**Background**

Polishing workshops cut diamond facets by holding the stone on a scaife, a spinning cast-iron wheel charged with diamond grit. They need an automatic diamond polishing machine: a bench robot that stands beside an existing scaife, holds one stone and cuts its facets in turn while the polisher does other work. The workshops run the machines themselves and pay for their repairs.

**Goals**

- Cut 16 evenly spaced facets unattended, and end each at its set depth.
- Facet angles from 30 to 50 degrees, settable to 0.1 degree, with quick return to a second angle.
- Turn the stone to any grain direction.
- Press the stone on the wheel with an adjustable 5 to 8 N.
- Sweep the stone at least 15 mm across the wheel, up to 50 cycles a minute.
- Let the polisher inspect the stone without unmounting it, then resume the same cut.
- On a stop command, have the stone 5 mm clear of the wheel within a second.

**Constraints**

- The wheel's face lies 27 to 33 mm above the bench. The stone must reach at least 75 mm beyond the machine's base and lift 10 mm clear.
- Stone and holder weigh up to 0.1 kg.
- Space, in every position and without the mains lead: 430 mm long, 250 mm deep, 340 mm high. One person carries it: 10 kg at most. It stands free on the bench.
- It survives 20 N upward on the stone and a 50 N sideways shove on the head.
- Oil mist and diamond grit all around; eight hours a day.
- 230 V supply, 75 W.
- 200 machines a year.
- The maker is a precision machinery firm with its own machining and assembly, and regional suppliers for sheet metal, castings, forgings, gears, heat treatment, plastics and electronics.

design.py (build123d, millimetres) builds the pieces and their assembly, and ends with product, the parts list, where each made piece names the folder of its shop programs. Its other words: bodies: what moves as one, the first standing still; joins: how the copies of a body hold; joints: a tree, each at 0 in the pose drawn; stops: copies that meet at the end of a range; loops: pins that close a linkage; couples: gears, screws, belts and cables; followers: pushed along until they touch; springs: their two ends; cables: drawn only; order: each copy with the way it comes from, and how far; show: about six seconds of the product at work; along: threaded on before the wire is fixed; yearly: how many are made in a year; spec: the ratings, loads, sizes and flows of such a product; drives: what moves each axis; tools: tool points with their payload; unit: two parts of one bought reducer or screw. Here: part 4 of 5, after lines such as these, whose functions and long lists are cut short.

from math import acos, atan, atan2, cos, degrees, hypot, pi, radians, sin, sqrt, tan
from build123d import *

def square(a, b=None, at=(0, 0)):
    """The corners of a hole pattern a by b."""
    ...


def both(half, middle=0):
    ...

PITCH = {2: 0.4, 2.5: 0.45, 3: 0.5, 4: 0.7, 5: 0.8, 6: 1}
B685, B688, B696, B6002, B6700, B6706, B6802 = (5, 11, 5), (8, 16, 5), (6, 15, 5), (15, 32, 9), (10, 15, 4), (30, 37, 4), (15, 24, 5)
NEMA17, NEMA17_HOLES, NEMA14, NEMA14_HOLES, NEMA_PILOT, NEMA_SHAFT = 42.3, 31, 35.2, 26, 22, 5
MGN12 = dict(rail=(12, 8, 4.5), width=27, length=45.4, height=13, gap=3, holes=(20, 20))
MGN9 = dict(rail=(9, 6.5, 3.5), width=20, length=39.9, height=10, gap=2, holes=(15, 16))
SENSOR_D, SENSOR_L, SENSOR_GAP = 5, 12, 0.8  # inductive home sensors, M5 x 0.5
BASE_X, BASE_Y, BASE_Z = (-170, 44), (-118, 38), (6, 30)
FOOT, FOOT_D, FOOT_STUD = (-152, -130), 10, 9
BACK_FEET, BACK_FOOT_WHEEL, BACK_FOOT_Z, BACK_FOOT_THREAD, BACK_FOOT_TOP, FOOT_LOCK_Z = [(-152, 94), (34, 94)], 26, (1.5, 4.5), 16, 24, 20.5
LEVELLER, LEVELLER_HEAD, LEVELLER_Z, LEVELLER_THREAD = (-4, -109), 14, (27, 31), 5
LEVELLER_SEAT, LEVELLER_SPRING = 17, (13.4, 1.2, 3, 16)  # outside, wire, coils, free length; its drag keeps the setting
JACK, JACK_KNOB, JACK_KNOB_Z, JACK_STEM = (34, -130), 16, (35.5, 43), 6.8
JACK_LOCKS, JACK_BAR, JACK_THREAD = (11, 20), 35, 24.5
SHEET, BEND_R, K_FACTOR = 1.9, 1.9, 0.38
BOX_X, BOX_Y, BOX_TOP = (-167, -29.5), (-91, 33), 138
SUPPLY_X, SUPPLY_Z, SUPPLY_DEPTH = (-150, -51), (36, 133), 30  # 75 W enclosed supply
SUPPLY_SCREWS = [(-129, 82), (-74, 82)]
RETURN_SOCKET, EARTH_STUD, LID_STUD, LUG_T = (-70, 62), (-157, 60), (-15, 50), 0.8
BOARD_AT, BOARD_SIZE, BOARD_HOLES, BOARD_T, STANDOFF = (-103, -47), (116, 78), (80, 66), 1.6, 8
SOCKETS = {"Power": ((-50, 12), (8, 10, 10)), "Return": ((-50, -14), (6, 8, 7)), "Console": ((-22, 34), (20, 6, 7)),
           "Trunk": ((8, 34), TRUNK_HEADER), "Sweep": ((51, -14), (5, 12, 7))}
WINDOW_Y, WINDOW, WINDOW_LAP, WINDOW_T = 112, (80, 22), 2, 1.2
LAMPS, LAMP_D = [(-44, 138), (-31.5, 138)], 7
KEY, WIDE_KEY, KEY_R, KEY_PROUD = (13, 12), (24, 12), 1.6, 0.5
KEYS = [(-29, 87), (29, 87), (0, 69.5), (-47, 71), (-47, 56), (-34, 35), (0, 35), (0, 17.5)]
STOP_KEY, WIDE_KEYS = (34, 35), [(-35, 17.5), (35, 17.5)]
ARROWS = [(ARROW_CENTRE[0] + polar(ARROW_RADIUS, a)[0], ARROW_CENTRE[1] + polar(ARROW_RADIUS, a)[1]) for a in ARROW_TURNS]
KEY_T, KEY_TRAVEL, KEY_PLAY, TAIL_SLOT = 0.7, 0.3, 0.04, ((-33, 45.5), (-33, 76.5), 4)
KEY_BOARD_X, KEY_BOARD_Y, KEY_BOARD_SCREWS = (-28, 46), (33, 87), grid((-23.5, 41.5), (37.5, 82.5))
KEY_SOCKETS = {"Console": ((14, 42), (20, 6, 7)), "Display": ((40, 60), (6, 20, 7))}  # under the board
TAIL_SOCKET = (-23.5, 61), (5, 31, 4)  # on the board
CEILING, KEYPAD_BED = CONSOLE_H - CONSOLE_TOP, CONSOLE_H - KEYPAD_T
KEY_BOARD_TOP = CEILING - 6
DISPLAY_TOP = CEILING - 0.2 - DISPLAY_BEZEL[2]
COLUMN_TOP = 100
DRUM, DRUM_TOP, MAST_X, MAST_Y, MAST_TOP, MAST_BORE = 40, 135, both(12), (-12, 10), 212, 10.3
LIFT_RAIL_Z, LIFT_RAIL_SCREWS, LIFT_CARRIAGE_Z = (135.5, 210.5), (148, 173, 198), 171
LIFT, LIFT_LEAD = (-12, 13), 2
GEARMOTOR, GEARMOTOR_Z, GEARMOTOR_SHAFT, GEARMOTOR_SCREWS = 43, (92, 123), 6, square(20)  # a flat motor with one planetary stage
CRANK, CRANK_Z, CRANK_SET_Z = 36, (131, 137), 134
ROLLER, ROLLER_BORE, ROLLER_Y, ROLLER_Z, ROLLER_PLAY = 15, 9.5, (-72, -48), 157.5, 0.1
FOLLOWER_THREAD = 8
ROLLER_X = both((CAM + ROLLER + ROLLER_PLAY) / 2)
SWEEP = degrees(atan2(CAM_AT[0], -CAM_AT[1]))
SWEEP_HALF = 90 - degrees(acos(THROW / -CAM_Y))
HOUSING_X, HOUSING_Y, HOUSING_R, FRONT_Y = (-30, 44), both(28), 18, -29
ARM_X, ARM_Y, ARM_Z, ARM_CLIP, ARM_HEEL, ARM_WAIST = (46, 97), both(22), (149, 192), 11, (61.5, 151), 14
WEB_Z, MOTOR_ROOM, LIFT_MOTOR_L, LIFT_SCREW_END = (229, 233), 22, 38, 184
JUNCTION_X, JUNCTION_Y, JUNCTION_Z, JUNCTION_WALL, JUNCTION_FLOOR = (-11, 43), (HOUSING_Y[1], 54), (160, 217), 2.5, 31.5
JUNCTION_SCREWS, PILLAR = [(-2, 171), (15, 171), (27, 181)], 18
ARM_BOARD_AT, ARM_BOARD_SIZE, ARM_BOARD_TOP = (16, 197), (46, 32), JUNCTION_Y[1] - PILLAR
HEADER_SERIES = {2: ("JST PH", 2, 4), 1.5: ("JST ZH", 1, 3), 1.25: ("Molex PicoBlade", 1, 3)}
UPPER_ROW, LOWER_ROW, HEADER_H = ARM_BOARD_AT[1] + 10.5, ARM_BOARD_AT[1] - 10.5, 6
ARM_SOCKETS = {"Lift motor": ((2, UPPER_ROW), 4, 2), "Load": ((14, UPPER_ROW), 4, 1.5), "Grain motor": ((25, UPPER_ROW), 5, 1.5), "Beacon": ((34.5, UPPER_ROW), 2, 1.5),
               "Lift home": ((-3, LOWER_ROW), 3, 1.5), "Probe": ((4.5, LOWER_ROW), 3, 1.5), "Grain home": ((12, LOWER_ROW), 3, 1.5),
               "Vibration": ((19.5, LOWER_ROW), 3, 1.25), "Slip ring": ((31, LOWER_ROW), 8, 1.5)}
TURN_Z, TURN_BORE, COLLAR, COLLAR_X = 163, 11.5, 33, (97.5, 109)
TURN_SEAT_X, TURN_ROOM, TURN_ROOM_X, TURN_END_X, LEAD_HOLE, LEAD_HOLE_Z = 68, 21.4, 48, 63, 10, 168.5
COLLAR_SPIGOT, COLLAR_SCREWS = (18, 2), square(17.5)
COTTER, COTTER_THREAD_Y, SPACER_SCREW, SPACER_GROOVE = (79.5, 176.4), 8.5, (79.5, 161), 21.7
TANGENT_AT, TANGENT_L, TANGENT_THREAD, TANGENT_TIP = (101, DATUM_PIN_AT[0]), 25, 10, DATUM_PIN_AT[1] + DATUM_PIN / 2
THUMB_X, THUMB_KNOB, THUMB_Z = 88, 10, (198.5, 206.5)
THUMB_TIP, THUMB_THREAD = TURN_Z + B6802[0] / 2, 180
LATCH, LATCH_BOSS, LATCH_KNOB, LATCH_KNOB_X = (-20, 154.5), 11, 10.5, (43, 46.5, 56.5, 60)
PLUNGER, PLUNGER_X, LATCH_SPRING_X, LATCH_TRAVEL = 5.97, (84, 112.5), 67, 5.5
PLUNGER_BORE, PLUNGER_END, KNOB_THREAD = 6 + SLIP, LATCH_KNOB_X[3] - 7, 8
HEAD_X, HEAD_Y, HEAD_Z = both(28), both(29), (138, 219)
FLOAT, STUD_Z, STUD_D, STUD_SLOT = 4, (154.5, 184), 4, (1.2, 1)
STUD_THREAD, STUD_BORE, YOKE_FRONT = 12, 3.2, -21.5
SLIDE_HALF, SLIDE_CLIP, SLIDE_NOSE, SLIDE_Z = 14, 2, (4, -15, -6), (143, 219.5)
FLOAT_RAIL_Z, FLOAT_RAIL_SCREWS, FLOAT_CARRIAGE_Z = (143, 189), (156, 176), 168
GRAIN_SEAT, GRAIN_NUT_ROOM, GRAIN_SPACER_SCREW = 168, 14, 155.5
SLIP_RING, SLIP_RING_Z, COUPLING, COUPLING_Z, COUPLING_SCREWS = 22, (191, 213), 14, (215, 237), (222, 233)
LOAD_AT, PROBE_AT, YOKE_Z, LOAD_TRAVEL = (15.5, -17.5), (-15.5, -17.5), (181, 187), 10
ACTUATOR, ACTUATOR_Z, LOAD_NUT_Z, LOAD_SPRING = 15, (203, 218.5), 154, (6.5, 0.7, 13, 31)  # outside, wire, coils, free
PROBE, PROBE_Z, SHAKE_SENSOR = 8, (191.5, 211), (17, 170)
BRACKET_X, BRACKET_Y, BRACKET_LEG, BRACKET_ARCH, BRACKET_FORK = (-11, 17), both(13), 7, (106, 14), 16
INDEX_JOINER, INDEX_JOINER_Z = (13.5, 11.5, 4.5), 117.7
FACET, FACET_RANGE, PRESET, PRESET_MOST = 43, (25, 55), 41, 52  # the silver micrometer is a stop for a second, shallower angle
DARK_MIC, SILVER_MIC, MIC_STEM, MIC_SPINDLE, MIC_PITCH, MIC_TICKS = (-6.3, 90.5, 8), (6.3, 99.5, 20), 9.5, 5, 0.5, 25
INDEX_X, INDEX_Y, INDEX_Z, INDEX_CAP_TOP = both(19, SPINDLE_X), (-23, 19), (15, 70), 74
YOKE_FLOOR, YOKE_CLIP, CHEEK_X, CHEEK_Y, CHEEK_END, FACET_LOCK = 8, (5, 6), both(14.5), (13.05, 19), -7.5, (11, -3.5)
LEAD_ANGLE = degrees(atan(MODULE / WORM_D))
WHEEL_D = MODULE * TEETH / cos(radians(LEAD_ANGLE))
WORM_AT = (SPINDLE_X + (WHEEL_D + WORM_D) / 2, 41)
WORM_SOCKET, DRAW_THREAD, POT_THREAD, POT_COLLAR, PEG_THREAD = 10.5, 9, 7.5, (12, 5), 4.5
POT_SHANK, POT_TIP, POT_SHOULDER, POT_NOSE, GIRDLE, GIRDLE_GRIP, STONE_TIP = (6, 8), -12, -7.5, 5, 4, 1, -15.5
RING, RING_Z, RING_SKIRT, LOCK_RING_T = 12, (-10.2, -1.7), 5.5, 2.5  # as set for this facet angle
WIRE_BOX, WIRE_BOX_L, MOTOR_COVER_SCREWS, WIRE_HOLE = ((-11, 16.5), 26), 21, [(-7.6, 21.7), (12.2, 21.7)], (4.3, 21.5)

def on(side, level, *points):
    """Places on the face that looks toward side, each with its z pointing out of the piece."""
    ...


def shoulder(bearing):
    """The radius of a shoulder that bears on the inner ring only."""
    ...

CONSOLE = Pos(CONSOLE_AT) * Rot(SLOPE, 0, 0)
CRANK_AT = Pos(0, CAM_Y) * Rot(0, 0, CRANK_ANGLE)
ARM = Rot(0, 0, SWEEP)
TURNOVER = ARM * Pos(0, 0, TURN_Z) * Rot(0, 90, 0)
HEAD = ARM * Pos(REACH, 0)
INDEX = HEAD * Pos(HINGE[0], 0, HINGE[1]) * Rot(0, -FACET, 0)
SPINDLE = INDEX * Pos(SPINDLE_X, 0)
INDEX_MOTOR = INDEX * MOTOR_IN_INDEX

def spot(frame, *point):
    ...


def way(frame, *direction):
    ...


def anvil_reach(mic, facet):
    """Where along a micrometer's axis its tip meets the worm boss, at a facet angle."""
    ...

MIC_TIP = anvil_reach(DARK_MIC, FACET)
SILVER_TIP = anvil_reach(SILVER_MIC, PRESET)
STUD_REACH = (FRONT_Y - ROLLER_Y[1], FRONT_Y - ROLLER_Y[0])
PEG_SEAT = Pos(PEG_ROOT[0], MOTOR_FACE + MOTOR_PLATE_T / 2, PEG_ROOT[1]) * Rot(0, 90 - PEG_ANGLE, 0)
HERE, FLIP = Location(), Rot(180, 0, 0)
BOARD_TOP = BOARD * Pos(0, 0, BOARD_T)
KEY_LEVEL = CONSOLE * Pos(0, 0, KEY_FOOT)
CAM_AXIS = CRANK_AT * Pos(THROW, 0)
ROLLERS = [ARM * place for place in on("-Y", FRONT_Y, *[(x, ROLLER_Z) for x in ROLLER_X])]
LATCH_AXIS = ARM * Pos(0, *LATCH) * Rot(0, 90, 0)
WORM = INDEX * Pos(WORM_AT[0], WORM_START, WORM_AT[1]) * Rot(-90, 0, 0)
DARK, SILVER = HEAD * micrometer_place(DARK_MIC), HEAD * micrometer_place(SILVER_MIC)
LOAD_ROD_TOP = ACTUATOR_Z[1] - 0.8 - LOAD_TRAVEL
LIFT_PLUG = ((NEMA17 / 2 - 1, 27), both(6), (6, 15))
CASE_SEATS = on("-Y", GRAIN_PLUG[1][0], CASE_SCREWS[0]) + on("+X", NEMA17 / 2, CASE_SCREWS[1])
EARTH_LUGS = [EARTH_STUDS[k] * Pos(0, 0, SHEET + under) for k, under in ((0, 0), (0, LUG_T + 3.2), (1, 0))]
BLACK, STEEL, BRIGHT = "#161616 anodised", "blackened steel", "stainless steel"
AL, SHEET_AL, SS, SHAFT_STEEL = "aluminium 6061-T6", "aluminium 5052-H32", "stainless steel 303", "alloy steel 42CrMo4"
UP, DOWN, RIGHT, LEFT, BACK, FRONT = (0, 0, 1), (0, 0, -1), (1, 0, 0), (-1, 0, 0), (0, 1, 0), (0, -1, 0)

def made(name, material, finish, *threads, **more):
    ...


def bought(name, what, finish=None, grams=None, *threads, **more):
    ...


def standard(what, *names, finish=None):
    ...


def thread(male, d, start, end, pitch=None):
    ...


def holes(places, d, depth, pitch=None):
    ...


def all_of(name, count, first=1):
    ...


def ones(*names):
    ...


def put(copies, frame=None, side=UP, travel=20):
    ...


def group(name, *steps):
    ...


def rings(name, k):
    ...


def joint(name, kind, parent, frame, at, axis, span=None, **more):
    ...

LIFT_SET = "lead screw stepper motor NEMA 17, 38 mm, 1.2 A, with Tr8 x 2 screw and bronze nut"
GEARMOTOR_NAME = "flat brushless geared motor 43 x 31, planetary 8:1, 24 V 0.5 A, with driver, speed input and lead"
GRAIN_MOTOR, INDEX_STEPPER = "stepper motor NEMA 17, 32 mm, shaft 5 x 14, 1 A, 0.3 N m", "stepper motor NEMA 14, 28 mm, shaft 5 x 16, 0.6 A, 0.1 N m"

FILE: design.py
ACTUATOR_NAME, SLIP_RING_NAME = "captive linear stepper actuator 15 mm, 0.3 A, 20 N, 10 mm stroke, with extension rod", "through-bore slip ring 7 x 22, 8 ways, 2 A"
HOME_SENSOR = "inductive proximity sensor M5 x 0.5, range 1.5 mm, 24 V 10 mA"
KEYPAD_NAME = "sealed membrane keypad with embossed keys on metal domes, 17 contacts, 12 V 50 mA, self-adhesive, with tail"
SLIDE_GUIDE, BEARING_6700, BEARING_696 = "linear guide MGN9H, preloaded, with end and side seals, rail 46", "sealed ball bearing 6700-2RS, 10 x 15 x 4", "sealed ball bearing 696-2RS, 6 x 15 x 5"
GRAIN_BEARING, BEARING_6802 = "sealed hybrid ball bearing 688-2RS with insulating ceramic balls", "sealed ball bearing 6802-2RS, 15 x 24 x 5"
ANGLE_MIC, PRESET_MIC = "micrometer head 0 to 20 mm, stem 9.5, black thimble", "micrometer head 0 to 20 mm, stem 9.5, with ratchet"
SENSOR_THREAD = thread(True, SENSOR_D, 0, -SENSOR_L, 0.5)
LAMP_THREAD = thread(True, 6, 0, -9, 0.5)
MIC_NUT, MIC_SCREW = thread(False, MIC_SPINDLE, 25, 10, MIC_PITCH), thread(True, MIC_SPINDLE, 0, 32, MIC_PITCH)

PIECES = {
    **made("Base", AL, BLACK, *holes(on("-Z", BASE_Z[0], FOOT), 6, FOOT_STUD + 2), *holes(on("+Z", LEVELLER_SEAT, LEVELLER), 10, LEVELLER_SEAT - BASE_Z[0], 1),
           *holes(on("+Z", BASE_Z[1], JACK), 8, 6.5, 1), *holes(on("-Z", BASE_Z[0], *BACK_FEET), 8, 12, 1)),
    **made("Back foot", SS, BRIGHT, thread(True, 8, BACK_FOOT_Z[1], BACK_FOOT_THREAD, 1)), **made("Leveller spring", "spring steel", "steel"),
    **made("Ballast", "mild steel S235", STEEL),
    **made("Foot", SS, BRIGHT, thread(True, 6, BASE_Z[0], BASE_Z[0] + FOOT_STUD)),
    **made("Levelling foot", SS, BRIGHT, thread(True, 10, LEVELLER_THREAD, LEVELLER_Z[0], 1)),
    **made("Jack screw", SS, BRIGHT, thread(True, 8, JACK_THREAD, JACK_KNOB_Z[0], 1)),
    **made("Box", SHEET_AL, BLACK), **made("Lid", SHEET_AL, BLACK), **made("Console shell", AL, BLACK), **made("Console floor", SHEET_AL, BLACK),
    **made("Window", "acrylic", "#a4a6a8 plastic"), **made("Junction box", AL, BLACK), **made("Junction lid", SHEET_AL, BLACK),
    **made("Control board", "FR4", "green plastic"), **made("Key board", "FR4", "green plastic"), **made("Arm board", "FR4", "green plastic"),
    **made("Column", AL, BLACK), **made("Pivot shaft", SHAFT_STEEL, "steel"), **made("Pivot spacer", AL, "aluminium"),
    **made("Bearing cap", SHEET_AL, BLACK), **made("Mast", AL, BLACK), **made("Sweep block", AL, BLACK), **made("Crank", "aluminium 7075-T6", BLACK),
    **made("Cam", "stainless steel 420", BRIGHT), **made("Follower stud", SHAFT_STEEL, "nickel", thread(True, 5, 0, -FOLLOWER_THREAD)),
    **made("Roller", "bearing steel 100Cr6", STEEL), **made("Cam washer", SS, BRIGHT),
    **made("Arm housing", AL, BLACK, *holes(on("-Y", FRONT_Y, *[(x, ROLLER_Z) for x in ROLLER_X]), 5, 9.4), *holes(on("+Z", ARM_Z[1], (THUMB_X, 0)), 4, 17)),
    **made("Deck", AL, BLACK), **made("Upper housing", AL, BLACK), **made("Top cap", SHEET_AL, BLACK), **made("Stop plate", AL, BLACK),
    **made("Turnover shaft", SS, BRIGHT), **made("Turnover spacer", SS, BRIGHT),
    **made("Stop lug", AL, BLACK), **made("Drag pad", "brass C360", "brass"), **made("Drag spring", "spring steel", "steel"),
    **made("Thumbscrew", SS, BRIGHT, thread(True, 4, THUMB_THREAD, THUMB_Z[0])),
    **made("Plunger", "stainless steel 420", BRIGHT, thread(True, 3, PLUNGER_END, ARM_HEEL[0])),
    **made("Latch knob", SS, BRIGHT, thread(False, 3, LATCH_KNOB_X[3], LATCH_KNOB_X[3] - KNOB_THREAD)),
    **made("Latch spring", "spring steel", "steel"), **made("Latch socket", "stainless steel 420", BRIGHT),
    **made("Head housing", AL, BLACK), **made("Front plate", SHEET_AL, BLACK), **made("Side cover", SHEET_AL, BLACK),
    **made("Slide", AL, BLACK, *holes(on("-Y", SLIDE_NOSE[1], *[(0, z) for z in STUD_Z]), 3, 7)),
    **made("Stop stud", SHAFT_STEEL, "nickel", thread(True, 3, 0, -STUD_THREAD)), **made("Stud collar", SS, BRIGHT),
    **made("Spring yoke", "mild steel S235", STEEL), **made("Counter spring", "spring steel", "steel"),
    **made("Grain shaft", SHAFT_STEEL, "steel"), **made("Grain spacer", SS, BRIGHT), **made("Home vane", "free-cutting steel 11SMnPb30", STEEL), **made("Bracket", AL, BLACK),
    **made("Hinge yoke", SS, BRIGHT), **made("Tilt pin", "stainless steel 420", BRIGHT), **made("Facet spring", "spring steel", STEEL),
    **made("Index housing", AL, BLACK), **made("Index cap", AL, BLACK), **made("Spindle", SHAFT_STEEL, "steel"), **made("Spindle spacer", "brass C360", "brass"),
    **made("Worm wheel", "phosphor bronze", "bronze"), **made("Worm", SHAFT_STEEL, "steel"),
    **made("Motor plate", AL, BLACK, *holes([PEG_SEAT], 3, 5.3)), **made("Motor cover", AL, BLACK),
    **made("Tilt peg", AL, BLACK, thread(True, 3, 0, -PEG_THREAD)), **made("Draw knob", AL, BLACK),
    **made("Pot", "brass C360", "brass", thread(True, 8, POT_SHOULDER, POT_COLLAR[1], 0.75)), **made("Rod collar", "brass C360", "brass"),
    **made("Contact ring", SS, BRIGHT, thread(False, 8, RING_Z[0] + RING_SKIRT, RING_Z[1], 0.75)),
    **made("Lock ring", SS, BRIGHT, thread(False, 8, 0, LOCK_RING_T, 0.75)),

    **standard("ISO4762 M6x25", "Column screw", "Ballast screw"), **standard("ISO4762 M5x12", "Cam screw", finish=STEEL),
    **standard("ISO4762 M5x35", "Cotter screw", finish=BRIGHT), **standard("ISO4762 M5x10", "Stop plate bolt", finish=STEEL),
    **standard("ISO4762 M4x30", "Upper housing screw", finish=STEEL), **standard("ISO4762 M4x16", "Sweep block screw", finish=STEEL),
    **standard("ISO4762 M4x20", "Stop lug screw", finish=STEEL), **standard("ISO4035 M5x0.5", "Tangent nut", finish=STEEL),
    **standard("ISO4762 M3x20", "Grain motor screw"), **standard("ISO4762 M3x12", "Collar screw"), **standard("ISO4762 M3x10", "Motor plate screw", "Home flag screw", finish=STEEL),
    **standard("ISO4762 M3x8", "Lift rail screw", "Lift nut screw", "Lift motor screw", "Slide rail screw", "Front plate screw"),
    **standard("ISO4762 M3x5", "Earthing screw", "Wheel set screw", finish=STEEL), **standard("ISO7380 M2.5x4", "Motor case screw", finish=BRIGHT),
    **standard("ISO7380 M4x8", "Box screw", "Console screw"), **standard("ISO7380 M3x12", "Stop plate screw", finish=STEEL),
    **standard("ISO7380 M3x8", "Lid screw", "Junction lid screw", finish=STEEL), **standard("ISO7380 M3x6", "Board screw", "Display screw", "Key board screw"),
    **standard("ISO7380 M3x5", "Supply screw", "Tie mount screw", finish=BRIGHT), **standard("ISO10642 M3x6", "Sweep motor screw"),
    **standard("ISO10642 M3x12", "Mast screw", "Yoke screw"), **standard("ISO10642 M3x10", "Floor screw", "Index cap screw", finish=STEEL),
    **standard("ISO10642 M3x8", "Bearing cap screw", "Lift carriage screw", "Side cover screw", "Slide carriage screw",
               "Index motor screw", "Junction box screw", finish=STEEL),
    **standard("ISO10642 M2.5x10", "Motor cover screw"), **standard("ISO4026 M4x3", "Worm plug", finish=STEEL),
    **standard("ISO10642 M2.5x8", "Top cap screw", finish=STEEL),
    **standard("ISO4026 M6x6", "Jack lock screw", finish=BRIGHT), **standard("ISO4026 M4x6", "Facet lock screw", "Foot lock screw", finish=STEEL),
    **standard("ISO4026 M4x5", "Port plug", finish=BRIGHT), **standard("ISO4026 M3x8", "Crank set screw", "Bracket set screw", finish=STEEL),
    **standard("ISO4026 M3x6", "Grain spacer screw"), **standard("ISO4026 M3x4", "Actuator set screw", "Coupling set screw", finish=STEEL),
    **standard("ISO4026 M3x3", "Slip ring screw", "Worm set screw"), **standard("ISO4026 M2.5x10", "Spacer set screw", finish=BRIGHT),
    **bought("Lift stop pin", "hardened dowel pin ISO 8734, 4 x 26", "steel", 2.6), **bought("Turnover stop pin", "hardened dowel pin ISO 8734, 2.5 x 20", "steel", 0.8),
    **bought("Datum pin", "hardened dowel pin ISO 8734, 5 x 18", "steel", 2.8),
    **bought("Tangent screw", "hardened fine adjusting screw M5 x 0.5 x 25", STEEL, 3.5, thread(True, 5, 0, -TANGENT_L, 0.5)),
    **bought("Home flag", "steel spacer 3.2 x 6 x 5", "zinc steel", 0.8), **standard("ISO2338 2x6", "Clock pin"), **standard("ORING 13x1.5", "Nose seal"),
    **standard("ISO2338 4x14", "Column dowel"), **standard("ISO2338 3x16", "Deck dowel"),
    **standard("ISO2338 3x12", "Sweep dowel"), **standard("ROD M3x76", "Draw rod"),
    **standard("ISO4032 M4", "Earth nut"), **standard("ISO10511 M3", "Spring nut"), **standard("ISO7089 M3", "Spring washer"),
    **standard("DIN6799 4", "Roller clip", "Tilt pin clip", finish=STEEL),
    **standard("CLINCH M3", "Box nut"), **standard("CLINCH M4", "Floor nut"), **standard("STANDOFF M3x8", "Standoff"), **standard("STUD M4x12", "Earth stud"),
    **standard("BEARING 6002", "Pivot inner ring", "Pivot outer ring"), **standard("BEARING 685", "Roller inner ring", "Roller outer ring"),
    **bought("Turnover inner ring", BEARING_6802, "steel", 2.5), **bought("Turnover outer ring", BEARING_6802, "steel", 4.5),
    **bought("Crank inner ring", "sealed ball bearing 6706-2RS, 30 x 37 x 4", "steel", 3), **bought("Crank outer ring", "sealed ball bearing 6706-2RS, 30 x 37 x 4", "steel", 5),
    **bought("Spindle inner ring", "sealed ball bearing 688-2RS, 8 x 16 x 5, class P4", "steel", 1.5),
    **bought("Spindle outer ring", "sealed ball bearing 688-2RS, 8 x 16 x 5, class P4", "steel", 2.5),
    **bought("Grain inner ring", GRAIN_BEARING, "steel", 1.5), **bought("Grain outer ring", GRAIN_BEARING, "steel", 2.5),
    **bought("Cam inner ring", BEARING_6700, "steel", 0.7), **bought("Cam outer ring", BEARING_6700, "steel", 1.2),
    **bought("Worm front inner ring", BEARING_6700, "steel", 0.7), **bought("Worm front outer ring", BEARING_6700, "steel", 1.2),
    **bought("Worm tail inner ring", BEARING_696, "steel", 1.3), **bought("Worm tail outer ring", BEARING_696, "steel", 2.6),
    **bought("Worm locknut", "shaft locknut M6 x 0.5", "steel", 1, thread(False, 6, 0, 2.5, 0.5)),
    **bought("Pivot locknut", "shaft locknut KM2, M15 x 1", "steel", 10, thread(False, 15, 0, 5, 1)),
    **bought("Turnover locknut", "shaft locknut M15 x 1, slim", "steel", 4, thread(False, 15, 0, 4, 1)),
    **bought("Grain locknut", "shaft locknut M8 x 0.75", "steel", 2, thread(False, 8, 0, 4, 0.75)),
    **bought("Spindle locknut", "shaft locknut M8 x 0.75", "steel", 2, thread(False, 8, 0, 4, 0.75)),
    **bought("Preload shim", "shim ring 13.4 x 15.8 x 0.5, selected", "steel", 0.2),
    **bought("Bracket spring post", "spring anchor post M3 x 12.5", STEEL, 2, thread(True, 3, 0, -4.5)),
    **bought("Housing spring post", "spring anchor post M3 x 6.5", STEEL, 1, thread(True, 3, 0, -4.5)),
    **bought("Lift rail", "linear guide MGN12H, preloaded, rail 75", "steel", 48),
    **bought("Lift carriage", "linear guide MGN12H, preloaded, rail 75", "steel", 54, *holes(on("+Y", MGN12["height"], *square(*MGN12["holes"])), 3, 3.6)),
    **bought("Slide rail", SLIDE_GUIDE, "steel", 17),
    **bought("Slide carriage", SLIDE_GUIDE, "steel", 26, *holes(on("+Y", MGN9["height"], *square(*MGN9["holes"])), 3, 3.6)),
    **bought("Sweep motor", GEARMOTOR_NAME, "steel", 170, *holes(on("+Z", 0, *GEARMOTOR_SCREWS), 3, 5)),
    **bought("Sweep motor shaft", GEARMOTOR_NAME, "steel", 5),
    **bought("Lift motor", LIFT_SET, "#202020 paint", 255, *holes(on("-Z", 0, *square(NEMA17_HOLES)), 3, 4.8)),
    **bought("Lift screw", LIFT_SET, "steel", 32), **bought("Lift nut", LIFT_SET, "bronze", 12),
    **bought("Grain motor", GRAIN_MOTOR, "#202020 paint", 210, *holes(on("-Z", 0, *square(NEMA17_HOLES)), 3, 4.8), *holes(CASE_SEATS, 2.5, 4.5)),
    **bought("Grain rotor", GRAIN_MOTOR, "steel", 13), **bought("Grain motor plug", GRAIN_MOTOR, "#b0b0b0 plastic", 1),
    **bought("Index motor", INDEX_STEPPER, "#202020 paint", 115, *holes(on("-Z", 0, *square(NEMA14_HOLES)), 3, 4.8)),
    **bought("Index rotor", INDEX_STEPPER, "steel", 11),
    **bought("Load actuator", ACTUATOR_NAME, "steel", 20), **bought("Load rod", ACTUATOR_NAME, "steel", 3, thread(True, 3, LOAD_NUT_Z - LOAD_ROD_TOP - 5, LOAD_NUT_Z - LOAD_ROD_TOP + 3)),
    **bought("Slip ring stator", SLIP_RING_NAME, "black plastic", 14), **bought("Slip ring rotor", SLIP_RING_NAME, "brass", 6),
    **bought("Coupling", "jaw coupling 14 x 22, bores 5 and 7, insulating spider", "aluminium", 7,
             *holes(on("+Y", COUPLING / 2, *[(0, z - COUPLING_Z[0]) for z in COUPLING_SCREWS]), 3, 3.5)),
    **bought("Angle micrometer sleeve", ANGLE_MIC, "#3c3c3c paint", 12, MIC_NUT), **bought("Angle micrometer thimble", ANGLE_MIC, "#3c3c3c paint", 18, MIC_SCREW),
    **bought("Preset micrometer sleeve", PRESET_MIC, "chrome", 12, MIC_NUT), **bought("Preset micrometer thimble", PRESET_MIC, BRIGHT, 18, MIC_SCREW),
    **bought("Lift home sensor", HOME_SENSOR, "steel", 2, SENSOR_THREAD), **bought("Grain home sensor", HOME_SENSOR, "steel", 2, SENSOR_THREAD),
    **bought("Index home sensor", HOME_SENSOR, "steel", 2, SENSOR_THREAD),
    **bought("Probe", "analogue inductive sensor M8 x 1, 0 to 5 mm, 24 V 15 mA", "steel", 6, thread(True, PROBE, 0, PROBE_Z[0] - PROBE_Z[1], 1)),
    **bought("Vibration sensor", "accelerometer with M3 stud, 5 V 2 mA", "steel", 3, thread(True, 3, 0, -4)),
    **bought("Brush", "sprung silver-graphite brush in a holder M5 x 0.5, 1 A", "brass", 1.5, thread(True, SENSOR_D, INDEX_Y[1] - shoulder(B688), 2.5, 0.5)),
    **{f"{name} header": {"bought": f"keyed header {HEADER_SERIES[pitch][0]}, {ways} ways, {HEADER_SERIES[pitch][1]} A", "finish": "white plastic", "grams": 0.5}
       for name, (_, ways, pitch) in ARM_SOCKETS.items()},
    **bought("Pillar", "hexagon pillar M3 x 18, male and female", "brass", 3.5, thread(True, 3, 0, -6), thread(False, 3, PILLAR, PILLAR - 7)),
    **bought("Tie mount", "cable tie mount with M3 insert", "black plastic", 0.6, thread(False, 3, 0, 4)),
    **bought("Index connector", "keyed wire-to-wire connector, 1.5 pitch, 8 ways, 1 A", "#c8c8c8 plastic", 1), **bought("Screen lug", "ring terminal M3", "tin", 0.07),
    **bought("Screen bush", "nylon cable bush 3.4 x 2.4", "black plastic", 0.02),
    **bought("Power supply", "enclosed power supply 230 V to 24 V 75 W, LRS-75-24", "zinc steel", 250, *holes(on("+Y", 0, *SUPPLY_SCREWS), 3, 5)),
    **bought("Mains inlet", "snap-in inlet IEC 60320 C14 with switch and 2 A fuse, 250 V", "black plastic", 25),
    **bought("Earth lug", "ring terminal M4", "tin", 0.25), **bought("Scaife socket", "insulated snap-in panel socket 4 mm", "black plastic", 4),
    **bought("Strain relief", "split nylon snap-in strain relief bush 12, grips a 5 mm cable", "black plastic", 0.7),
    **bought("Lead bush", "nylon cable bush 5.5 x 4.6", "black plastic", 0.1), **bought("Floor plug", "NBR blanking plug 10.5 x 4", "black rubber", 0.4, material="rubber NBR"),
    **bought("Trunk bush", "split nylon snap-in strain relief bush 16, grips a 10 mm cable", "black plastic", 1),
    **bought("Power terminal", "screw terminal, 2 ways, 10 A", "green plastic", 2), **bought("Return header", "keyed header JST XH, 2 ways", "white plastic", 1),
    **bought("Console header", "keyed header JST XH, 7 ways", "white plastic", 1), **bought("Key header", "keyed header JST XH, 7 ways", "white plastic", 1),
    **bought("Display header", "keyed header JST XH, 7 ways", "white plastic", 1), **bought("Sweep header", "keyed header JST PH, 5 ways, 2 A", "white plastic", 1),
    **bought("Trunk header", "keyed header JST PHD, 26 ways, 3 A", "white plastic", 2), **bought("Tail header", "keyed foil tail connector, 2.54 pitch, 12 ways", "white plastic", 1),
    **bought("Display", "character display 20 x 2 with serial interface, 5 V 60 mA", "green plastic", 50),
    **bought("Keypad", KEYPAD_NAME, "#1c1c1c plastic", 17), **bought("Stop key", KEYPAD_NAME, "#f0606a plastic", 0.15), **bought("Key", KEYPAD_NAME, "white plastic", 0.15),
    **bought("Wide key", KEYPAD_NAME, "white plastic", 0.3), **bought("Arrow key", KEYPAD_NAME, "white plastic", 0.1),
    **bought("Lamp", "flat LED indicator M6 x 0.5, 5 V 10 mA", "white plastic", 1, LAMP_THREAD),
    **bought("Beacon", "domed LED indicator M6 x 0.5, red, 24 V 10 mA", "#b81420 plastic", 2, LAMP_THREAD),
    **bought("Ceramic cover", "zirconia stone cover 10 mm", "white plastic", 0.5, material="ceramic"),
}

# A plain key presses one dome. A wide key has a dome under each end, and rocks to jog either way
PLAIN_KEYS = dict(zip(["Stop key-1", *all_of("Key", len(KEYS)), *all_of("Arrow key", len(ARROWS))], [STOP_KEY, *KEYS, *ARROWS]))
ROCKER_KEYS = dict(zip(all_of("Wide key", len(WIDE_KEYS)), WIDE_KEYS))
KEY_BODY = {copy: copy.lower().replace("-", " ") for copy in [*PLAIN_KEYS, *ROCKER_KEYS]}
UNIT_HEADERS = [f"{name} header-1" for name in ARM_SOCKETS] + ["Trunk header-2"]
BOARD_HEADERS = ones("Power terminal", "Return header", "Console header", "Trunk header", "Sweep header")

BODIES = {
    "frame": ["Base-1"],
    "cam": ones("Sweep motor shaft", "Crank", "Crank inner ring", "Crank set screw", "Cam washer", "Cam screw") + all_of("Cam inner ring", 2),
    "cam sleeve": ["Cam-1", *all_of("Cam outer ring", 2)],
    "sweep": ones("Pivot shaft", "Pivot locknut", "Mast", "Lift rail", "Lift nut", "Home flag", "Home flag screw") + all_of("Pivot inner ring", 2) + all_of("Mast screw", 4)
    + all_of("Lift rail screw", 3) + all_of("Lift nut screw", 4),
    "lift": ones("Arm housing", "Lift carriage", "Port plug", "Stop plate", "Lift stop pin", "Stop plate bolt", "Stop plate screw", "Deck", "Lift home sensor",
                 "Upper housing", "Lift motor", "Top cap", "Beacon", "Turnover spacer", "Cotter screw", "Spacer set screw", "Latch spring",
                 "Stop lug", "Tangent screw", "Tangent nut", "Drag pad", "Drag spring", "Junction box", "Arm board", "Junction lid")
    + UNIT_HEADERS + ["Trunk bush-2"] + all_of("Junction box screw", 3) + all_of("Pillar", 2) + all_of("Junction lid screw", 2) + all_of("Stop lug screw", 2)
    + all_of("Lift carriage screw", 4) + all_of("Deck dowel", 2) + all_of("Upper housing screw", 2) + all_of("Lift motor screw", 4) + all_of("Top cap screw", 2)
    + all_of("Turnover outer ring", 2) + all_of("Follower stud", 2) + all_of("Roller inner ring", 4) + all_of("Roller clip", 2),
    "lift screw": ones("Lift screw"),
    "left roller": ["Roller-1", *all_of("Roller outer ring", 2)], "right roller": ["Roller-2", *all_of("Roller outer ring", 2, 3)],
    "thumbscrew": ones("Thumbscrew"), "latch": ones("Plunger", "Latch knob"),
    "turnover": ones("Head housing", "Turnover shaft", "Turnover locknut", "Turnover stop pin", "Front plate", "Side cover", "Datum pin", "Floor plug",
                     "Vibration sensor", "Slide carriage", "Load actuator", "Actuator set screw", "Probe")
    + all_of("Turnover inner ring", 2) + all_of("Collar screw", 4) + all_of("Latch socket", 2) + all_of("Front plate screw", 4) + all_of("Side cover screw", 2)
    + all_of("Slide carriage screw", 4),
    "load": ones("Load rod", "Spring nut", "Spring washer", "Counter spring"),
    "slide": ones("Slide", "Slide rail", "Spring yoke", "Stud collar", "Screen lug", "Screen bush", "Earthing screw", "Grain motor", "Grain motor plug", "Grain spacer", "Grain spacer screw",
                  "Slip ring stator", "Slip ring screw", "Grain home sensor")
    + all_of("Slide rail screw", 2) + all_of("Stop stud", 2) + all_of("Grain motor screw", 4) + all_of("Motor case screw", 2) + all_of("Grain outer ring", 2),
    "grain": ones("Grain shaft", "Grain rotor", "Coupling", "Grain locknut", "Slip ring rotor", "Bracket", "Angle micrometer sleeve", "Preset micrometer sleeve",
                  "Bracket spring post", "Facet spring", "Index connector", "Home vane")
    + all_of("Grain inner ring", 2) + all_of("Bracket set screw", 2) + all_of("Coupling set screw", 2),
    "angle micrometer": ones("Angle micrometer thimble"), "preset micrometer": ones("Preset micrometer thimble"),
    "facet": ones("Index housing", "Hinge yoke", "Tilt pin", "Tilt pin clip", "Index cap", "Preload shim", "Index home sensor", "Motor plate", "Index motor", "Motor cover", "Tilt peg", "Lead bush",
                  "Housing spring post", "Nose seal", "Brush", "Worm front outer ring", "Worm tail outer ring", "Worm plug")
    + all_of("Yoke screw", 4) + all_of("Index cap screw", 4) + all_of("Spindle outer ring", 2) + all_of("Motor plate screw", 2) + all_of("Index motor screw", 4)
    + all_of("Motor cover screw", 2),
    "facet lock": ones("Facet lock screw"),
    "index": ones("Spindle", "Worm wheel", "Wheel set screw", "Spindle spacer", "Spindle locknut", "Draw knob", "Draw rod", "Pot", "Contact ring", "Lock ring", "Ceramic cover")
    + ones("Clock pin", "Rod collar") + all_of("Spindle inner ring", 2),
    "worm": ones("Worm", "Worm set screw", "Index rotor", "Worm front inner ring", "Worm tail inner ring", "Worm locknut"),
    **{body: [copy] for copy, body in KEY_BODY.items()},
}

JOINS = [
    *[[copy, "Box-1", "press"] for copy in all_of("Standoff", 4) + all_of("Box nut", 4) + ones("Earth stud")], ["Earth stud-2", "Lid-1", "press"],
    *[[copy, "Box-1", "snap"] for copy in ones("Mains inlet", "Scaife socket", "Strain relief", "Trunk bush")], ["Trunk bush-2", "Junction lid-1", "snap"],
    *[[copy, "Control board-1", "solder"] for copy in BOARD_HEADERS], *[[copy, "Arm board-1", "solder"] for copy in UNIT_HEADERS],
    *[[copy, "Key board-1", "solder"] for copy in ones("Tail header", "Key header", "Display header")],
    *[[copy, "Console floor-1", "press"] for copy in all_of("Floor nut", 4)],
    ["Keypad-1", "Console shell-1", "glue"], ["Window-1", "Console shell-1", "glue"],
    *[[copy, "Base-1", "press"] for copy in all_of("Column dowel", 2)], *[[copy, "Column-1", "press"] for copy in all_of("Sweep dowel", 2)],
    *[[copy, "Arm housing-1", "press"] for copy in all_of("Deck dowel", 2)],
    *[[copy, "Head housing-1", "press"] for copy in all_of("Latch socket", 2) + ones("Datum pin", "Floor plug")],
    *[[copy, f"{axis} shaft-1", "press"] for axis in ("Pivot", "Grain") for copy in all_of(f"{axis} inner ring", 2)],
    *[[copy, "Cam-1", "press"] for copy in all_of("Cam outer ring", 2)], ["Clock pin-1", "Spindle-1", "press"],
    ["Lift stop pin-1", "Stop plate-1", "press"], ["Turnover stop pin-1", "Turnover shaft-1", "press"],
    *[[f"Roller outer ring-{k}", f"Roller-{(k + 1) // 2}", "press"] for k in (1, 2, 3, 4)],
    *[[f"Roller clip-{k}", f"Follower stud-{k}", "snap"] for k in (1, 2)],
    ["Spindle outer ring-2", "Index cap-1", "press"], ["Slip ring rotor-1", "Grain shaft-1", "glue"],
    *[[copy, "Crank-1", "glue"] for copy in ["Crank inner ring-1", *all_of("Cam inner ring", 2)]],
    ["Home vane-1", "Grain shaft-1", "glue"], ["Index connector-1", "Bracket-1", "glue"], ["Screen bush-1", "Slide-1", "press"],
    ["Angle micrometer sleeve-1", "Bracket-1", "glue"], ["Preset micrometer sleeve-1", "Bracket-1", "glue"], ["Tilt pin-1", "Hinge yoke-1", "press"],
    ["Tilt pin clip-1", "Tilt pin-1", "snap"], ["Lead bush-1", "Motor plate-1", "press"], ["Ceramic cover-1", "Pot-1", "glue"],
    ["Lift home sensor-1", "Deck-1", "glue"], ["Probe-1", "Head housing-1", "glue"], ["Grain home sensor-1", "Slide-1", "glue"], ["Index home sensor-1", "Index housing-1", "glue"],
    ["Draw rod-1", "Draw knob-1", "glue"], ["Latch knob-1", "Plunger-1", "glue"], ["Tilt peg-1", "Motor plate-1", "glue"], ["Foot-1", "Base-1", "glue"],
    ["Rod collar-1", "Draw rod-1", "glue"], ["Brush-1", "Index housing-1", "glue"], ["Worm plug-1", "Index housing-1", "glue"], ["Worm locknut-1", "Worm-1", "glue"],
    *[[f"{axis} locknut-1", shaft, "glue"] for axis, shaft in (("Pivot", "Pivot shaft-1"), ("Turnover", "Turnover shaft-1"), ("Grain", "Grain shaft-1"), ("Spindle", "Spindle-1"))],
    *[[*ones(screw, piece), "glue"] for screw, piece in (("Crank set screw", "Crank"), ("Cam screw", "Crank"), ("Worm set screw", "Worm"), ("Wheel set screw", "Worm wheel"))],

    *[[copy, piece, "glue"] for name, piece in (("Follower stud", "Arm housing-1"), ("Stop stud", "Slide-1"), ("Coupling set screw", "Coupling-1"), ("Bracket set screw", "Bracket-1"))
      for copy in all_of(name, 2)],
]

MIC_TURNS = [360 / MIC_PITCH * (anvil_reach(DARK_MIC, facet) - MIC_TIP) for facet in FACET_RANGE[::-1]]
UNLOCKED = {"facet lock": 180}
PRESET_TURNS = [360 / MIC_PITCH * (anvil_reach(SILVER_MIC, facet) - SILVER_TIP) for facet in (PRESET_MOST, FACET_RANGE[0])]
STOP_BACKED_OFF = {**UNLOCKED, "preset micrometer": PRESET_TURNS[1]}
# For a look at the stone, the controller parks the grain axis a quarter turn round, where the draw knob swings clear of the thumbscrew
PARKED, RELEASED = {"grain": 90}, {"latch": LATCH_TRAVEL, "thumbscrew": 360}
JOINTS = [
    joint("cam", "hinge", "frame", CRANK_AT, (0, 0, CRANK_Z[0]), UP),
    joint("cam sleeve", "hinge", "cam", CAM_AXIS, (0, 0, ROLLER_Z), UP),
    joint("sweep", "hinge", "frame", ARM, (0, 0, COLUMN_TOP), UP, both(SWEEP_HALF, -SWEEP)),
    joint("lift", "slide", "sweep", ARM, (0, MAST_Y[1] + 6, LIFT_CARRIAGE_Z), UP, LIFT),
    joint("lift screw", "hinge", "lift", ARM, (0, 0, WEB_Z[1]), UP),
    joint("left roller", "hinge", "lift", ROLLERS[0], (0, 0, sum(STUD_REACH) / 2), UP),
    joint("right roller", "hinge", "lift", ROLLERS[1], (0, 0, sum(STUD_REACH) / 2), UP),
    joint("thumbscrew", "screw", "lift", ARM, (THUMB_X, 0, ARM_Z[1] - 5), UP, (0, 360 * (ARM_Z[1] - THUMB_THREAD) / PITCH[4]), pitch=PITCH[4], comes_out=True),
    joint("latch", "slide", "lift", LATCH_AXIS, (0, 0, PLUNGER_X[0] + 5), DOWN, (0, LATCH_TRAVEL)),
    # the plunger holds the head in either socket, and the thumbscrew clamps the shaft as well
    joint("turnover", "hinge", "lift", TURNOVER, (0, 0, COTTER[0]), DOWN, (0, 180), after={**PARKED, **RELEASED},
          holds_by=["Plunger-1", "Latch socket-1"]),
    joint("load", "slide", "turnover", HEAD, (*LOAD_AT, ACTUATOR_Z[0]), UP, (0, LOAD_TRAVEL)),
    # the scaife lifts the slide; its 13 N of weight, less the counter-spring's pull, is the load on the stone
    joint("slide", "slide", "turnover", HEAD, (0, SLIDE_HALF + 4, FLOAT_CARRIAGE_Z), UP, (0, FLOAT), holds_by="load"),
    joint("grain", "hinge", "slide", HEAD, (0, 0, GRAIN_SPACER_SCREW), UP),
    joint("angle micrometer", "screw", "grain", DARK, (0, 0, 10), UP, MIC_TURNS, pitch=MIC_PITCH, after=STOP_BACKED_OFF,
          holds_by=ones("Angle micrometer sleeve", "Angle micrometer thimble")),
    joint("preset micrometer", "screw", "grain", SILVER, (0, 0, 10), UP, PRESET_TURNS, pitch=MIC_PITCH, after=UNLOCKED,
          holds_by=ones("Preset micrometer sleeve", "Preset micrometer thimble")),
    joint("facet", "hinge", "grain", INDEX, (0, 0, 0), FRONT, [angle - FACET for angle in FACET_RANGE], after=STOP_BACKED_OFF),
    joint("facet lock", "screw", "facet", INDEX, (FACET_LOCK[0], -CHEEK_Y[0] - 3, FACET_LOCK[1]), FRONT, (0, 360 * 6 / PITCH[4]), pitch=PITCH[4], comes_out=True),
    joint("index", "hinge", "facet", SPINDLE, (0, 0, WORM_AT[1]), UP),
    joint("worm", "hinge", "facet", WORM, (0, 0, -10), UP),
    # each key is carried by the keypad's foil and returned by its dome
    *[joint(KEY_BODY[key], "slide", "frame", KEY_LEVEL, (*place, 0), DOWN, (0, KEY_TRAVEL), holds_by=["Keypad-1", key]) for key, place in PLAIN_KEYS.items()],
    *[joint(KEY_BODY[key], "hinge", "frame", KEY_LEVEL, (*place, 0), BACK, both(degrees(2 * KEY_TRAVEL / WIDE_KEY[0])), holds_by=["Keypad-1", key])
      for key, place in ROCKER_KEYS.items()],
]

ORDER = [
    put("Base-1"), put(["Foot-1", *all_of("Back foot", 2)], HERE, DOWN, 25), put(all_of("Foot lock screw", 2), HERE, BACK),
    put("Leveller spring-1", HERE), put(ones("Levelling foot", "Jack screw"), HERE, UP, 35), put(all_of("Jack lock screw", 2), HERE, FRONT),
    put("Ballast-1", HERE, LEFT), put(all_of("Ballast screw", 2), HERE, LEFT, 40),
    group("board", put("Control board-1"), put(BOARD_HEADERS, HERE)),
    group("box", put("Box-1"), put(all_of("Standoff", 4), HERE, DOWN), put(all_of("Box nut", 2), HERE, RIGHT), put(all_of("Box nut", 2, 3), HERE, FRONT),
          put("Earth stud-1", HERE, BACK), put("Earth lug-1", HERE, FRONT), put("Earth nut-1", HERE, FRONT), put("Earth lug-2", HERE, FRONT),
          put("Earth nut-2", HERE, FRONT), put("Strain relief-1", HERE, RIGHT), put("Trunk bush-1", HERE, BACK)),
    put("@box", HERE), put(all_of("Box screw", 4), HERE), put(all_of("Tie mount", 2), HERE, LEFT), put(all_of("Tie mount screw", 2), HERE, RIGHT),
    put("@board", HERE, UP, 110), put(all_of("Board screw", 4), HERE),
    put("Power supply-1", HERE, UP, 110), put(all_of("Supply screw", 2), HERE, BACK), put(ones("Mains inlet", "Scaife socket"), HERE, LEFT, 30),

    group("mast", put("Mast-1"), put("Pivot shaft-1", ARM, DOWN), put(all_of("Mast screw", 4), ARM, DOWN), put("Lift rail-1", ARM, BACK),
          put(all_of("Lift rail screw", 3), ARM, BACK), put("Lift carriage-1", ARM, UP, 70), put("Lift nut-1", ARM), put(all_of("Lift nut screw", 4), ARM),
          put("Bearing cap-1", ARM, DOWN, 55), put(rings("Pivot", 2), ARM, DOWN, 55), put("Pivot spacer-1", ARM, DOWN, 45), put(rings("Pivot", 1), ARM, DOWN),
          put("Pivot locknut-1", ARM, DOWN)),
    group("column", put("Column-1"), put(all_of("Sweep dowel", 2), HERE, FRONT), put("@mast", HERE, UP, 55), put(all_of("Bearing cap screw", 4), HERE)),
    put(all_of("Column dowel", 2), HERE), put("@column", HERE), put(all_of("Column screw", 4), HERE, DOWN, 40),

    *[group(f"follower {k}", put(f"Roller-{k}"), put(rings("Roller", 2 * k - 1), ARM, BACK), put(rings("Roller", 2 * k), ARM, FRONT),
            put(f"Follower stud-{k}", ARM, BACK, 30), put(f"Roller clip-{k}", ARM, LEFT, 10)) for k in (1, 2)],
    group("arm", put("Arm housing-1"), put(all_of("Deck dowel", 2), ARM), put(["@follower 1"], ARM, FRONT), put(["@follower 2"], ARM, FRONT),
          put("Port plug-1", ARM, FRONT), put("Latch spring-1", ARM, RIGHT, 35), put("Plunger-1", ARM, RIGHT, 50), put("Latch knob-1", ARM, LEFT, 8)),
    put("@arm", ARM, UP, 105), put(all_of("Lift carriage screw", 4), ARM, BACK),
    group("stop", put("Stop plate-1"), put("Lift stop pin-1", ARM, RIGHT)),
    put("@stop", ARM, LEFT, 25), put(ones("Stop plate bolt", "Stop plate screw"), ARM, LEFT),
    group("deck", put("Deck-1"), put("Lift home sensor-1", ARM)),
    put("@deck", ARM, UP, 45), put("Home flag-1", ARM, FRONT), put("Home flag screw-1", ARM, FRONT),
    group("lift drive", put("Upper housing-1"), put(ones("Lift motor", "Lift screw"), ARM, UP, 100), put(all_of("Lift motor screw", 4), ARM, DOWN, 50),
          put("Top cap-1", ARM), put(all_of("Top cap screw", 2) + ["Beacon-1"], ARM)),
    put("@lift drive", ARM, UP, 45), put(all_of("Upper housing screw", 2), ARM, UP, 100),
    group("crank", put("Crank-1"), put(rings("Crank", 1), HERE, DOWN)),
    group("sweep drive", put("Sweep block-1"), put(ones("Sweep motor", "Sweep motor shaft"), HERE, DOWN, 60), put(all_of("Sweep motor screw", 4), HERE),
          put("@crank", HERE), put("Crank set screw-1", CRANK_AT, LEFT, 40)),
    put("@sweep drive", HERE, FRONT, 60), put(all_of("Sweep block screw", 2), HERE, FRONT, 80),
    group("cam", put("Cam-1"), put(rings("Cam", 1), HERE, DOWN), put(rings("Cam", 2), HERE)),
    put("@cam", HERE, UP, 50), put("Cam washer-1", HERE), put("Cam screw-1", HERE),

    group("grain shaft", put("Grain shaft-1"), put(rings("Grain", 1), HEAD, UP, 90), put("Grain spacer-1", HEAD, UP, 80), put(rings("Grain", 2), HEAD, UP, 70),
          put("Grain locknut-1", HEAD, UP, 60), put("Home vane-1", HEAD, UP, 55)),
    group("grain drive", put(ones("Grain motor", "Grain rotor", "Grain motor plug")), put("Motor case screw-1", HEAD, FRONT), put("Motor case screw-2", HEAD, RIGHT),
          put("Coupling-1", HEAD, DOWN), put("Coupling set screw-2", HEAD, BACK)),
    group("slide", put("Slide-1"), put("Slide rail-1", HEAD, BACK), put(all_of("Slide rail screw", 2), HEAD, BACK), put("Slide carriage-1", HEAD, DOWN, 50),
          put("@grain shaft", HEAD, DOWN, 90), put("Grain spacer screw-1", HEAD, RIGHT), put(ones("Slip ring stator", "Slip ring rotor"), HEAD, UP, 55),
          put("Slip ring screw-1", HEAD, RIGHT), put("@grain drive", HEAD, UP, 30), put("Coupling set screw-1", HEAD, BACK, 30),
          put(all_of("Grain motor screw", 4), HEAD, DOWN, 100), put(ones("Screen bush", "Screen lug"), HEAD, LEFT), put("Earthing screw-1", HEAD, LEFT)),
    group("turnover shaft", put("Turnover shaft-1"), put("Turnover stop pin-1", HEAD, RIGHT, 25)),
    group("head", put("Head housing-1"), put(["Datum pin-1", *all_of("Latch socket", 2)], HEAD, LEFT), put("@turnover shaft", HEAD, LEFT),
          put(all_of("Collar screw", 4), HEAD, LEFT, 60), put(rings("Turnover", 2), HEAD, LEFT, 40), put("Turnover spacer-1", HEAD, LEFT, 35),
          put(rings("Turnover", 1), HEAD, LEFT), put("Turnover locknut-1", HEAD, LEFT), put("Vibration sensor-1", HEAD, FRONT, 60),
          put(ones("Load actuator", "Load rod"), HEAD, UP, 75), put("Actuator set screw-1", HEAD, RIGHT), put("Probe-1", HEAD, UP, 35),
          put("@slide", HEAD, UP, 105), put(all_of("Slide carriage screw", 4), HEAD, BACK), put(ones("Spring yoke", "Stud collar", "Grain home sensor"), HEAD, FRONT, 25),
          put("Counter spring-1", HEAD, DOWN, 50), put("Spring washer-1", HEAD, DOWN, 25), put("Spring nut-1", HEAD, DOWN, 25), put("Floor plug-1", HEAD, DOWN),
          put("Front plate-1", HEAD, FRONT),
          put(all_of("Front plate screw", 4) + all_of("Stop stud", 2), HEAD, FRONT, 25), put("Side cover-1", HEAD, LEFT), put(all_of("Side cover screw", 2), HEAD, LEFT)),
    put("@head", ARM, RIGHT, 45), put(ones("Cotter screw", "Spacer set screw"), ARM, FRONT, 50), put("Thumbscrew-1", ARM, UP, 30),
    put("Drag pad-1", ARM, BACK), put("Drag spring-1", ARM, BACK), put("Stop lug-1", ARM, BACK), put(all_of("Stop lug screw", 2), ARM, BACK, 25),
    put("Tangent screw-1", ARM, UP, 30), put("Tangent nut-1", ARM),
    group("arm board", put("Arm board-1"), put(UNIT_HEADERS, ARM, BACK)),
    group("junction lid", put("Junction lid-1"), put("Trunk bush-2", ARM, BACK)),
    put("Junction box-1", ARM, BACK), put(all_of("Junction box screw", 3), ARM, BACK, 35), put("@arm board", ARM, BACK, 25), put(all_of("Pillar", 2), ARM, BACK, 30),
    put("@junction lid", ARM, BACK), put(all_of("Junction lid screw", 2), ARM, BACK),

    group("spindle", put("Spindle-1"), put("Clock pin-1", INDEX, DOWN), put(rings("Spindle", 1), INDEX, UP, 60), put("Worm wheel-1", INDEX, UP, 55), put("Wheel set screw-1", INDEX, BACK),
          put("Spindle spacer-1", INDEX, UP, 40), put(rings("Spindle", 2), INDEX), put("Spindle locknut-1", INDEX)),
    group("index drive", put("Motor plate-1"), put(ones("Index motor", "Index rotor"), INDEX, FRONT), put(all_of("Index motor screw", 4), INDEX, BACK),
          put("Motor cover-1", INDEX, FRONT, 40), put(all_of("Motor cover screw", 2), INDEX, BACK),
          put("Tilt peg-1", INDEX_MOTOR * PEG_SEAT), put("Lead bush-1", INDEX, BACK)),
    group("draw bar", put("Draw knob-1"), put("Draw rod-1", INDEX, DOWN)),
    group("pot", put("Pot-1"), put("Lock ring-1", INDEX, DOWN), put("Contact ring-1", INDEX, DOWN), put("Ceramic cover-1", INDEX, DOWN)),
    group("worm", put("Worm-1"), put(rings("Worm front", 1), INDEX, BACK, 40)),
    # the wheel turns a little as it slides into mesh, along its teeth's helix
    group("index unit", put("Index housing-1"), put("@worm", INDEX, FRONT, 45), put(rings("Worm tail", 1), INDEX, BACK), put("Worm locknut-1", INDEX, BACK),
          {**put("@spindle", INDEX, UP, 70), "lead": pi * WHEEL_D / tan(radians(LEAD_ANGLE)), "at": SPINDLE.position},
          put("Preload shim-1", INDEX), put("Index cap-1", INDEX), put(all_of("Index cap screw", 4), INDEX), put("Nose seal-1", INDEX, DOWN),
          put("Hinge yoke-1", INDEX, DOWN), put(all_of("Yoke screw", 4), INDEX, DOWN, 35), put("@index drive", INDEX, FRONT),
          put(all_of("Motor plate screw", 2), INDEX, FRONT, 55), put("Worm set screw-1", WORM, RIGHT), put("Worm plug-1", WORM, RIGHT),
          put(ones("Index home sensor", "Brush", "Housing spring post"), INDEX, BACK), put("@draw bar", INDEX, UP, 75), put("Rod collar-1", INDEX, DOWN)),
    group("bracket", put("Bracket-1"), put(ones("Angle micrometer sleeve", "Angle micrometer thimble"), DARK, UP, 40),
          put(ones("Preset micrometer sleeve", "Preset micrometer thimble"), SILVER, UP, 30), put("Bracket spring post-1", HEAD, BACK),
          put("Index connector-1", HEAD, LEFT),
          put("@index unit", HEAD, LEFT, 60), put("Tilt pin-1", HEAD, FRONT, 45), put("Tilt pin clip-1", INDEX, LEFT, 10),
          put("Facet lock screw-1", HEAD, FRONT), put("Facet spring-1", HEAD, BACK)),
    put("@bracket", HEAD, DOWN, 16), put(all_of("Bracket set screw", 2), HEAD, BACK), put("@pot", INDEX, DOWN, 25),

    group("key board", put("Key board-1"), put("Tail header-1", CONSOLE), put(ones("Key header", "Display header"), CONSOLE, DOWN)),
    group("console floor", put("Console floor-1"), put(all_of("Floor nut", 4), CONSOLE)),
    group("lid", put("Lid-1"), put("Earth stud-2", CONSOLE), put("Earth lug-3", CONSOLE, DOWN), put("Earth nut-3", CONSOLE, DOWN)),
    group("console", put("Console shell-1"), put("Window-1", CONSOLE), put(["Keypad-1", *KEY_BODY], CONSOLE), put(all_of("Lamp", 2), CONSOLE),
          put("@key board", CONSOLE, DOWN, 35),
          put(all_of("Key board screw", len(KEY_BOARD_SCREWS)), CONSOLE, DOWN, 35), put("Display-1", CONSOLE, DOWN, 35), put(all_of("Display screw", 4), CONSOLE, DOWN, 35),
          put("@console floor", CONSOLE, DOWN), put(all_of("Floor screw", 4), CONSOLE, DOWN), put("@lid", CONSOLE, DOWN), put(all_of("Console screw", 4), CONSOLE, DOWN)),
    put("@console", HERE, (-0.6, 0, 0.8), 60), put(all_of("Lid screw", 2), HERE, LEFT, 40), put(all_of("Lid screw", 2, 3), HERE, BACK),
]


def run(body, frame, *stations):
    """Stations (x, y, z) of a cable on one body; a fourth entry gives its direction there."""
    return [(body, spot(frame, *s[:3]), way(frame, *s[3]).normalized() if len(s) > 3 else None) for s in stations]


def cable(d, colour, *runs):
    stations = [station for part in runs for station in part]
    points = [station[1] for station in stations]
    through = [[body, list(point), list(heading or ((points[k + 1] - point).normalized() + (point - points[k - 1]).normalized()).normalized())]
               for k, (body, point, heading) in enumerate(stations)]
    return {"d": d, "finish": f"{colour} rubber", "through": through}


def pair(d, colours, across, *runs):
    """Two leads side by side; across is the way from one to the other where they start, and turns with every bend."""
    through, side, leads = cable(d, colours[0], *runs)["through"], Vector(across), ([], [])
    before = Vector(through[0][2])
    for body, point, heading in through:
        along = Vector(heading)
        side -= (before + along) * (side.dot(along) / (1 + before.dot(along)))
        before = along
        for lead, sign in zip(leads, (-1, 1)):
            lead.append((body, Vector(point) + side * sign * (d + 0.1) / 2, along))
    return [cable(d, colour, lead) for colour, lead in zip(colours, leads)]


def socket_top(name, shift=0):
    (x, y), size = SOCKETS[name]
    return BOARD_AT[0] + x, BOARD_AT[1] + y + shift, BOARD_TOP.position.Z + size[2]


def from_header(name, lane, past=None):
    """From a unit's header in the junction box, round to the arm's window and along it; past: where it passes the trunk, in x."""
    (x, z), top = ARM_SOCKETS[name][0], ARM_BOARD_TOP + HEADER_H
    if past:
        loop = [((x + 2 * past) / 3, top + 6.5, z - 5, (past - x, 0, -6)), (past, top + 7, ARM_BOARD_AT[1] - 3, DOWN), ((past + 2 * lane[0]) / 3, top + 7, lane[1] + 7)]
    else:
        loop = [((x + lane[0]) / 2, top + 9, z - 9, (lane[0] - x, 0, -18))]
    return run("lift", ARM, (x, top, z, BACK), *loop, (lane[0], top, lane[1] if past else z - 18, FRONT), (lane[0], JUNCTION_FLOOR - 2, lane[1], FRONT),
               (lane[0], BAY_TURN[1], lane[1], FRONT))


def to_head(name, y, z, past=None):
    """A unit's lead, in its own lane through the bay and the turnover shaft. It lies loose, so that the half turn twists its whole length."""
    level = LEAD_HOLE_Z + z
    return [*from_header(name, (BAY_TURN[0] - BAY_TURN[1] + y, level), past), *run("lift", ARM, (BAY_TURN[0], y, level, RIGHT), (TURN_ROOM_X - 2, y, level, RIGHT)),
            *run("lift", ARM, (TURN_END_X + 1, y, TURN_Z + z, RIGHT)), *run("turnover", HEAD, (HEAD_X[0] + COLLAR_SPIGOT[1], y, TURN_Z + z, RIGHT))]


def behind_slide(x, z):
    """Up the head's back corner and across behind the slide."""
    return run("turnover", HEAD, (x, 22, 174, UP), (x, 22, z - 7, UP), (x + 7, 22, z, RIGHT), (9, 22, z, RIGHT))


def bow(x, low, high):
    """A slack bow beside the slide, which lets it float."""
    return [*run("turnover", HEAD, (x, 7, low, (0, 0.9, 0.45))), *run("slide", HEAD, (x, 7, high, (0, -0.9, 0.45)))]


INLET_BACK, TERMINAL_X, TERMINAL_Y = BOX_X[0] + 20, SUPPLY_X[0] + 7, BOX_Y[1] - SHEET - 16
HEADER_FOOT, BAY_TURN, PLUG_Z = KEY_BOARD_TOP - BOARD_T - 7, (40, 11), WEB_Z[1] + LIFT_PLUG[2][0]
GREY, POWER, COILS = ("grey", "grey"), ("red", "black"), ("black", "black")
WIRE_HOLE_AT, JOINER_X = (WIRE_HOLE[0], INDEX_Y[0], WIRE_HOLE[1]), BRACKET_X[0] - INDEX_JOINER[2] / 2

# Rails
#   230 V 0.5 A: inlet with its switch and fuse in the live core, to the 75 W supply; earth to the supply and to a stud each in box and lid, on bare metal.
#   24 V 3.2 A: supply, Power terminal, fuse F1; it feeds the motors through relay K1, and sensors and beacon through fuse F2.
#   5 V 1 A: converter U1, for the controller A1, the console and the vibration sensor.
#   3.3 V 50 mA: regulator U4, for the drivers' logic and the inputs.
#   12 V 10 mA: regulator U2, for the contact circuit: optocoupler U3, trunk, slip ring, Index connector, brush, spindle, pot,
#     contact ring, scaife, Scaife socket. Ceramic balls and the coupling's spider insulate all that hangs on the grain shaft.
# Loads. The trunk (26 x 0.14 mm2, screened, for continuous flexing) joins the control board to the arm board, where each unit has a header.
#   Lift motor 1.2 A: driver A2. Load actuator 0.3 A: driver A3. Grain motor 1 A: driver A4.
#   Index motor 0.6 A: driver A5. It and the index home sensor: slip ring, leads down the grain shaft, Index connector.
#   Beacon, probe, vibration sensor, lift and grain home sensors: the controller A1, by their own leads and the trunk.
#   Sweep motor 0.5 A with its own driver: Sweep header, outside cable.
#   Stop key: keypad tail, key board, console ribbon. A press or a broken core clears latch U5, which only the start key sets again.
#     That stops the sweep at once; the controller lifts the stone off the scaife, and after a second K1 drops all motors, whatever the controller does.
#     The lift screw locks itself, so there is no brake.
CABLES = [
    *[cable(2, colour, run("frame", HERE, (INLET_BACK, -12, z, RIGHT), (TERMINAL_X + 3, -5, z, BACK), (TERMINAL_X, TERMINAL_Y, z, BACK)))
      for colour, z in (("brown", 74), ("blue", 82), ("green", 90))],
    cable(2, "green", run("frame", HERE, (INLET_BACK, -27, 90, RIGHT), (-139, -27, 81, DOWN), (-141, -22, 64), (-154, -6, 54), (EARTH_STUD[0], 20, 55, BACK),
                          (EARTH_STUD[0], BOX_Y[1] - SHEET - 0.8, EARTH_STUD[1] - 3.8, BACK))),
    cable(2, "green", run("frame", EARTH_LUGS[1], (0, 3.8, LUG_T / 2, BACK)), run("frame", HERE, (-159, 20, 85), (-158, 8, 116), (-156, -14, 108), (-151, -32, 121)),
          run("frame", EARTH_LUGS[2], (0, -3.8, LUG_T, BACK))),
    *[cable(2, colour, run("frame", HERE, (TERMINAL_X, TERMINAL_Y, z, FRONT), (-138, -15, z, (0.3, -1, 0)), (-131, -35 + shift, 85, DOWN),
                           (-143, -35 + shift, 61, (-1, 0, -0.5)), (*socket_top("Power", shift), DOWN)))
      for colour, z, shift in (("red", 112, -2.5), ("black", 104, 2.5))],
    cable(1.5, "black", run("frame", HERE, (*socket_top("Return"), UP), (-147, -58, 57, (1, 0, 0.6)), (-141, -64, 61, (0, -1, 0.2)), (BOX_X[0] + 16, *RETURN_SOCKET, LEFT))),
    *pair(1.5, GREY, RIGHT, run("frame", HERE, (*socket_top("Console"), UP), (-122, -20, 85)),
          run("frame", CONSOLE, (14, 60, -3, UP), (14, 52, 6.5, (0, -1, 0.2)), (*KEY_SOCKETS["Console"][0], HEADER_FOOT, UP))),
    cable(0.3, "grey", run("frame", CONSOLE, (TAIL_SLOT[0][0], TAIL_SOCKET[0][1], KEYPAD_BED, DOWN), (TAIL_SLOT[0][0], TAIL_SOCKET[0][1], CEILING, DOWN),
                           (TAIL_SOCKET[0][0] - TAIL_SOCKET[1][0] / 2, TAIL_SOCKET[0][1], KEY_BOARD_TOP + 2, RIGHT))),
    *pair(1.5, GREY, RIGHT, run("frame", CONSOLE, (40, 55, HEADER_FOOT, DOWN), (40, 63, 6, BACK), (38, 86, 9), (32, WINDOW_Y - 10, DISPLAY_TOP - 5, BACK))),
    *[lead for k, (x, y) in enumerate(LAMPS)
      for lead in pair(1, POWER, RIGHT, run("frame", CONSOLE, (40, 64 + k * 3, HEADER_FOOT, DOWN), (33, 71 + k * 3, 8.5), (x + 12, 122, 8), (x, y, 17, UP),
                                            (x, y, KEYPAD_BED - 9, UP)))],
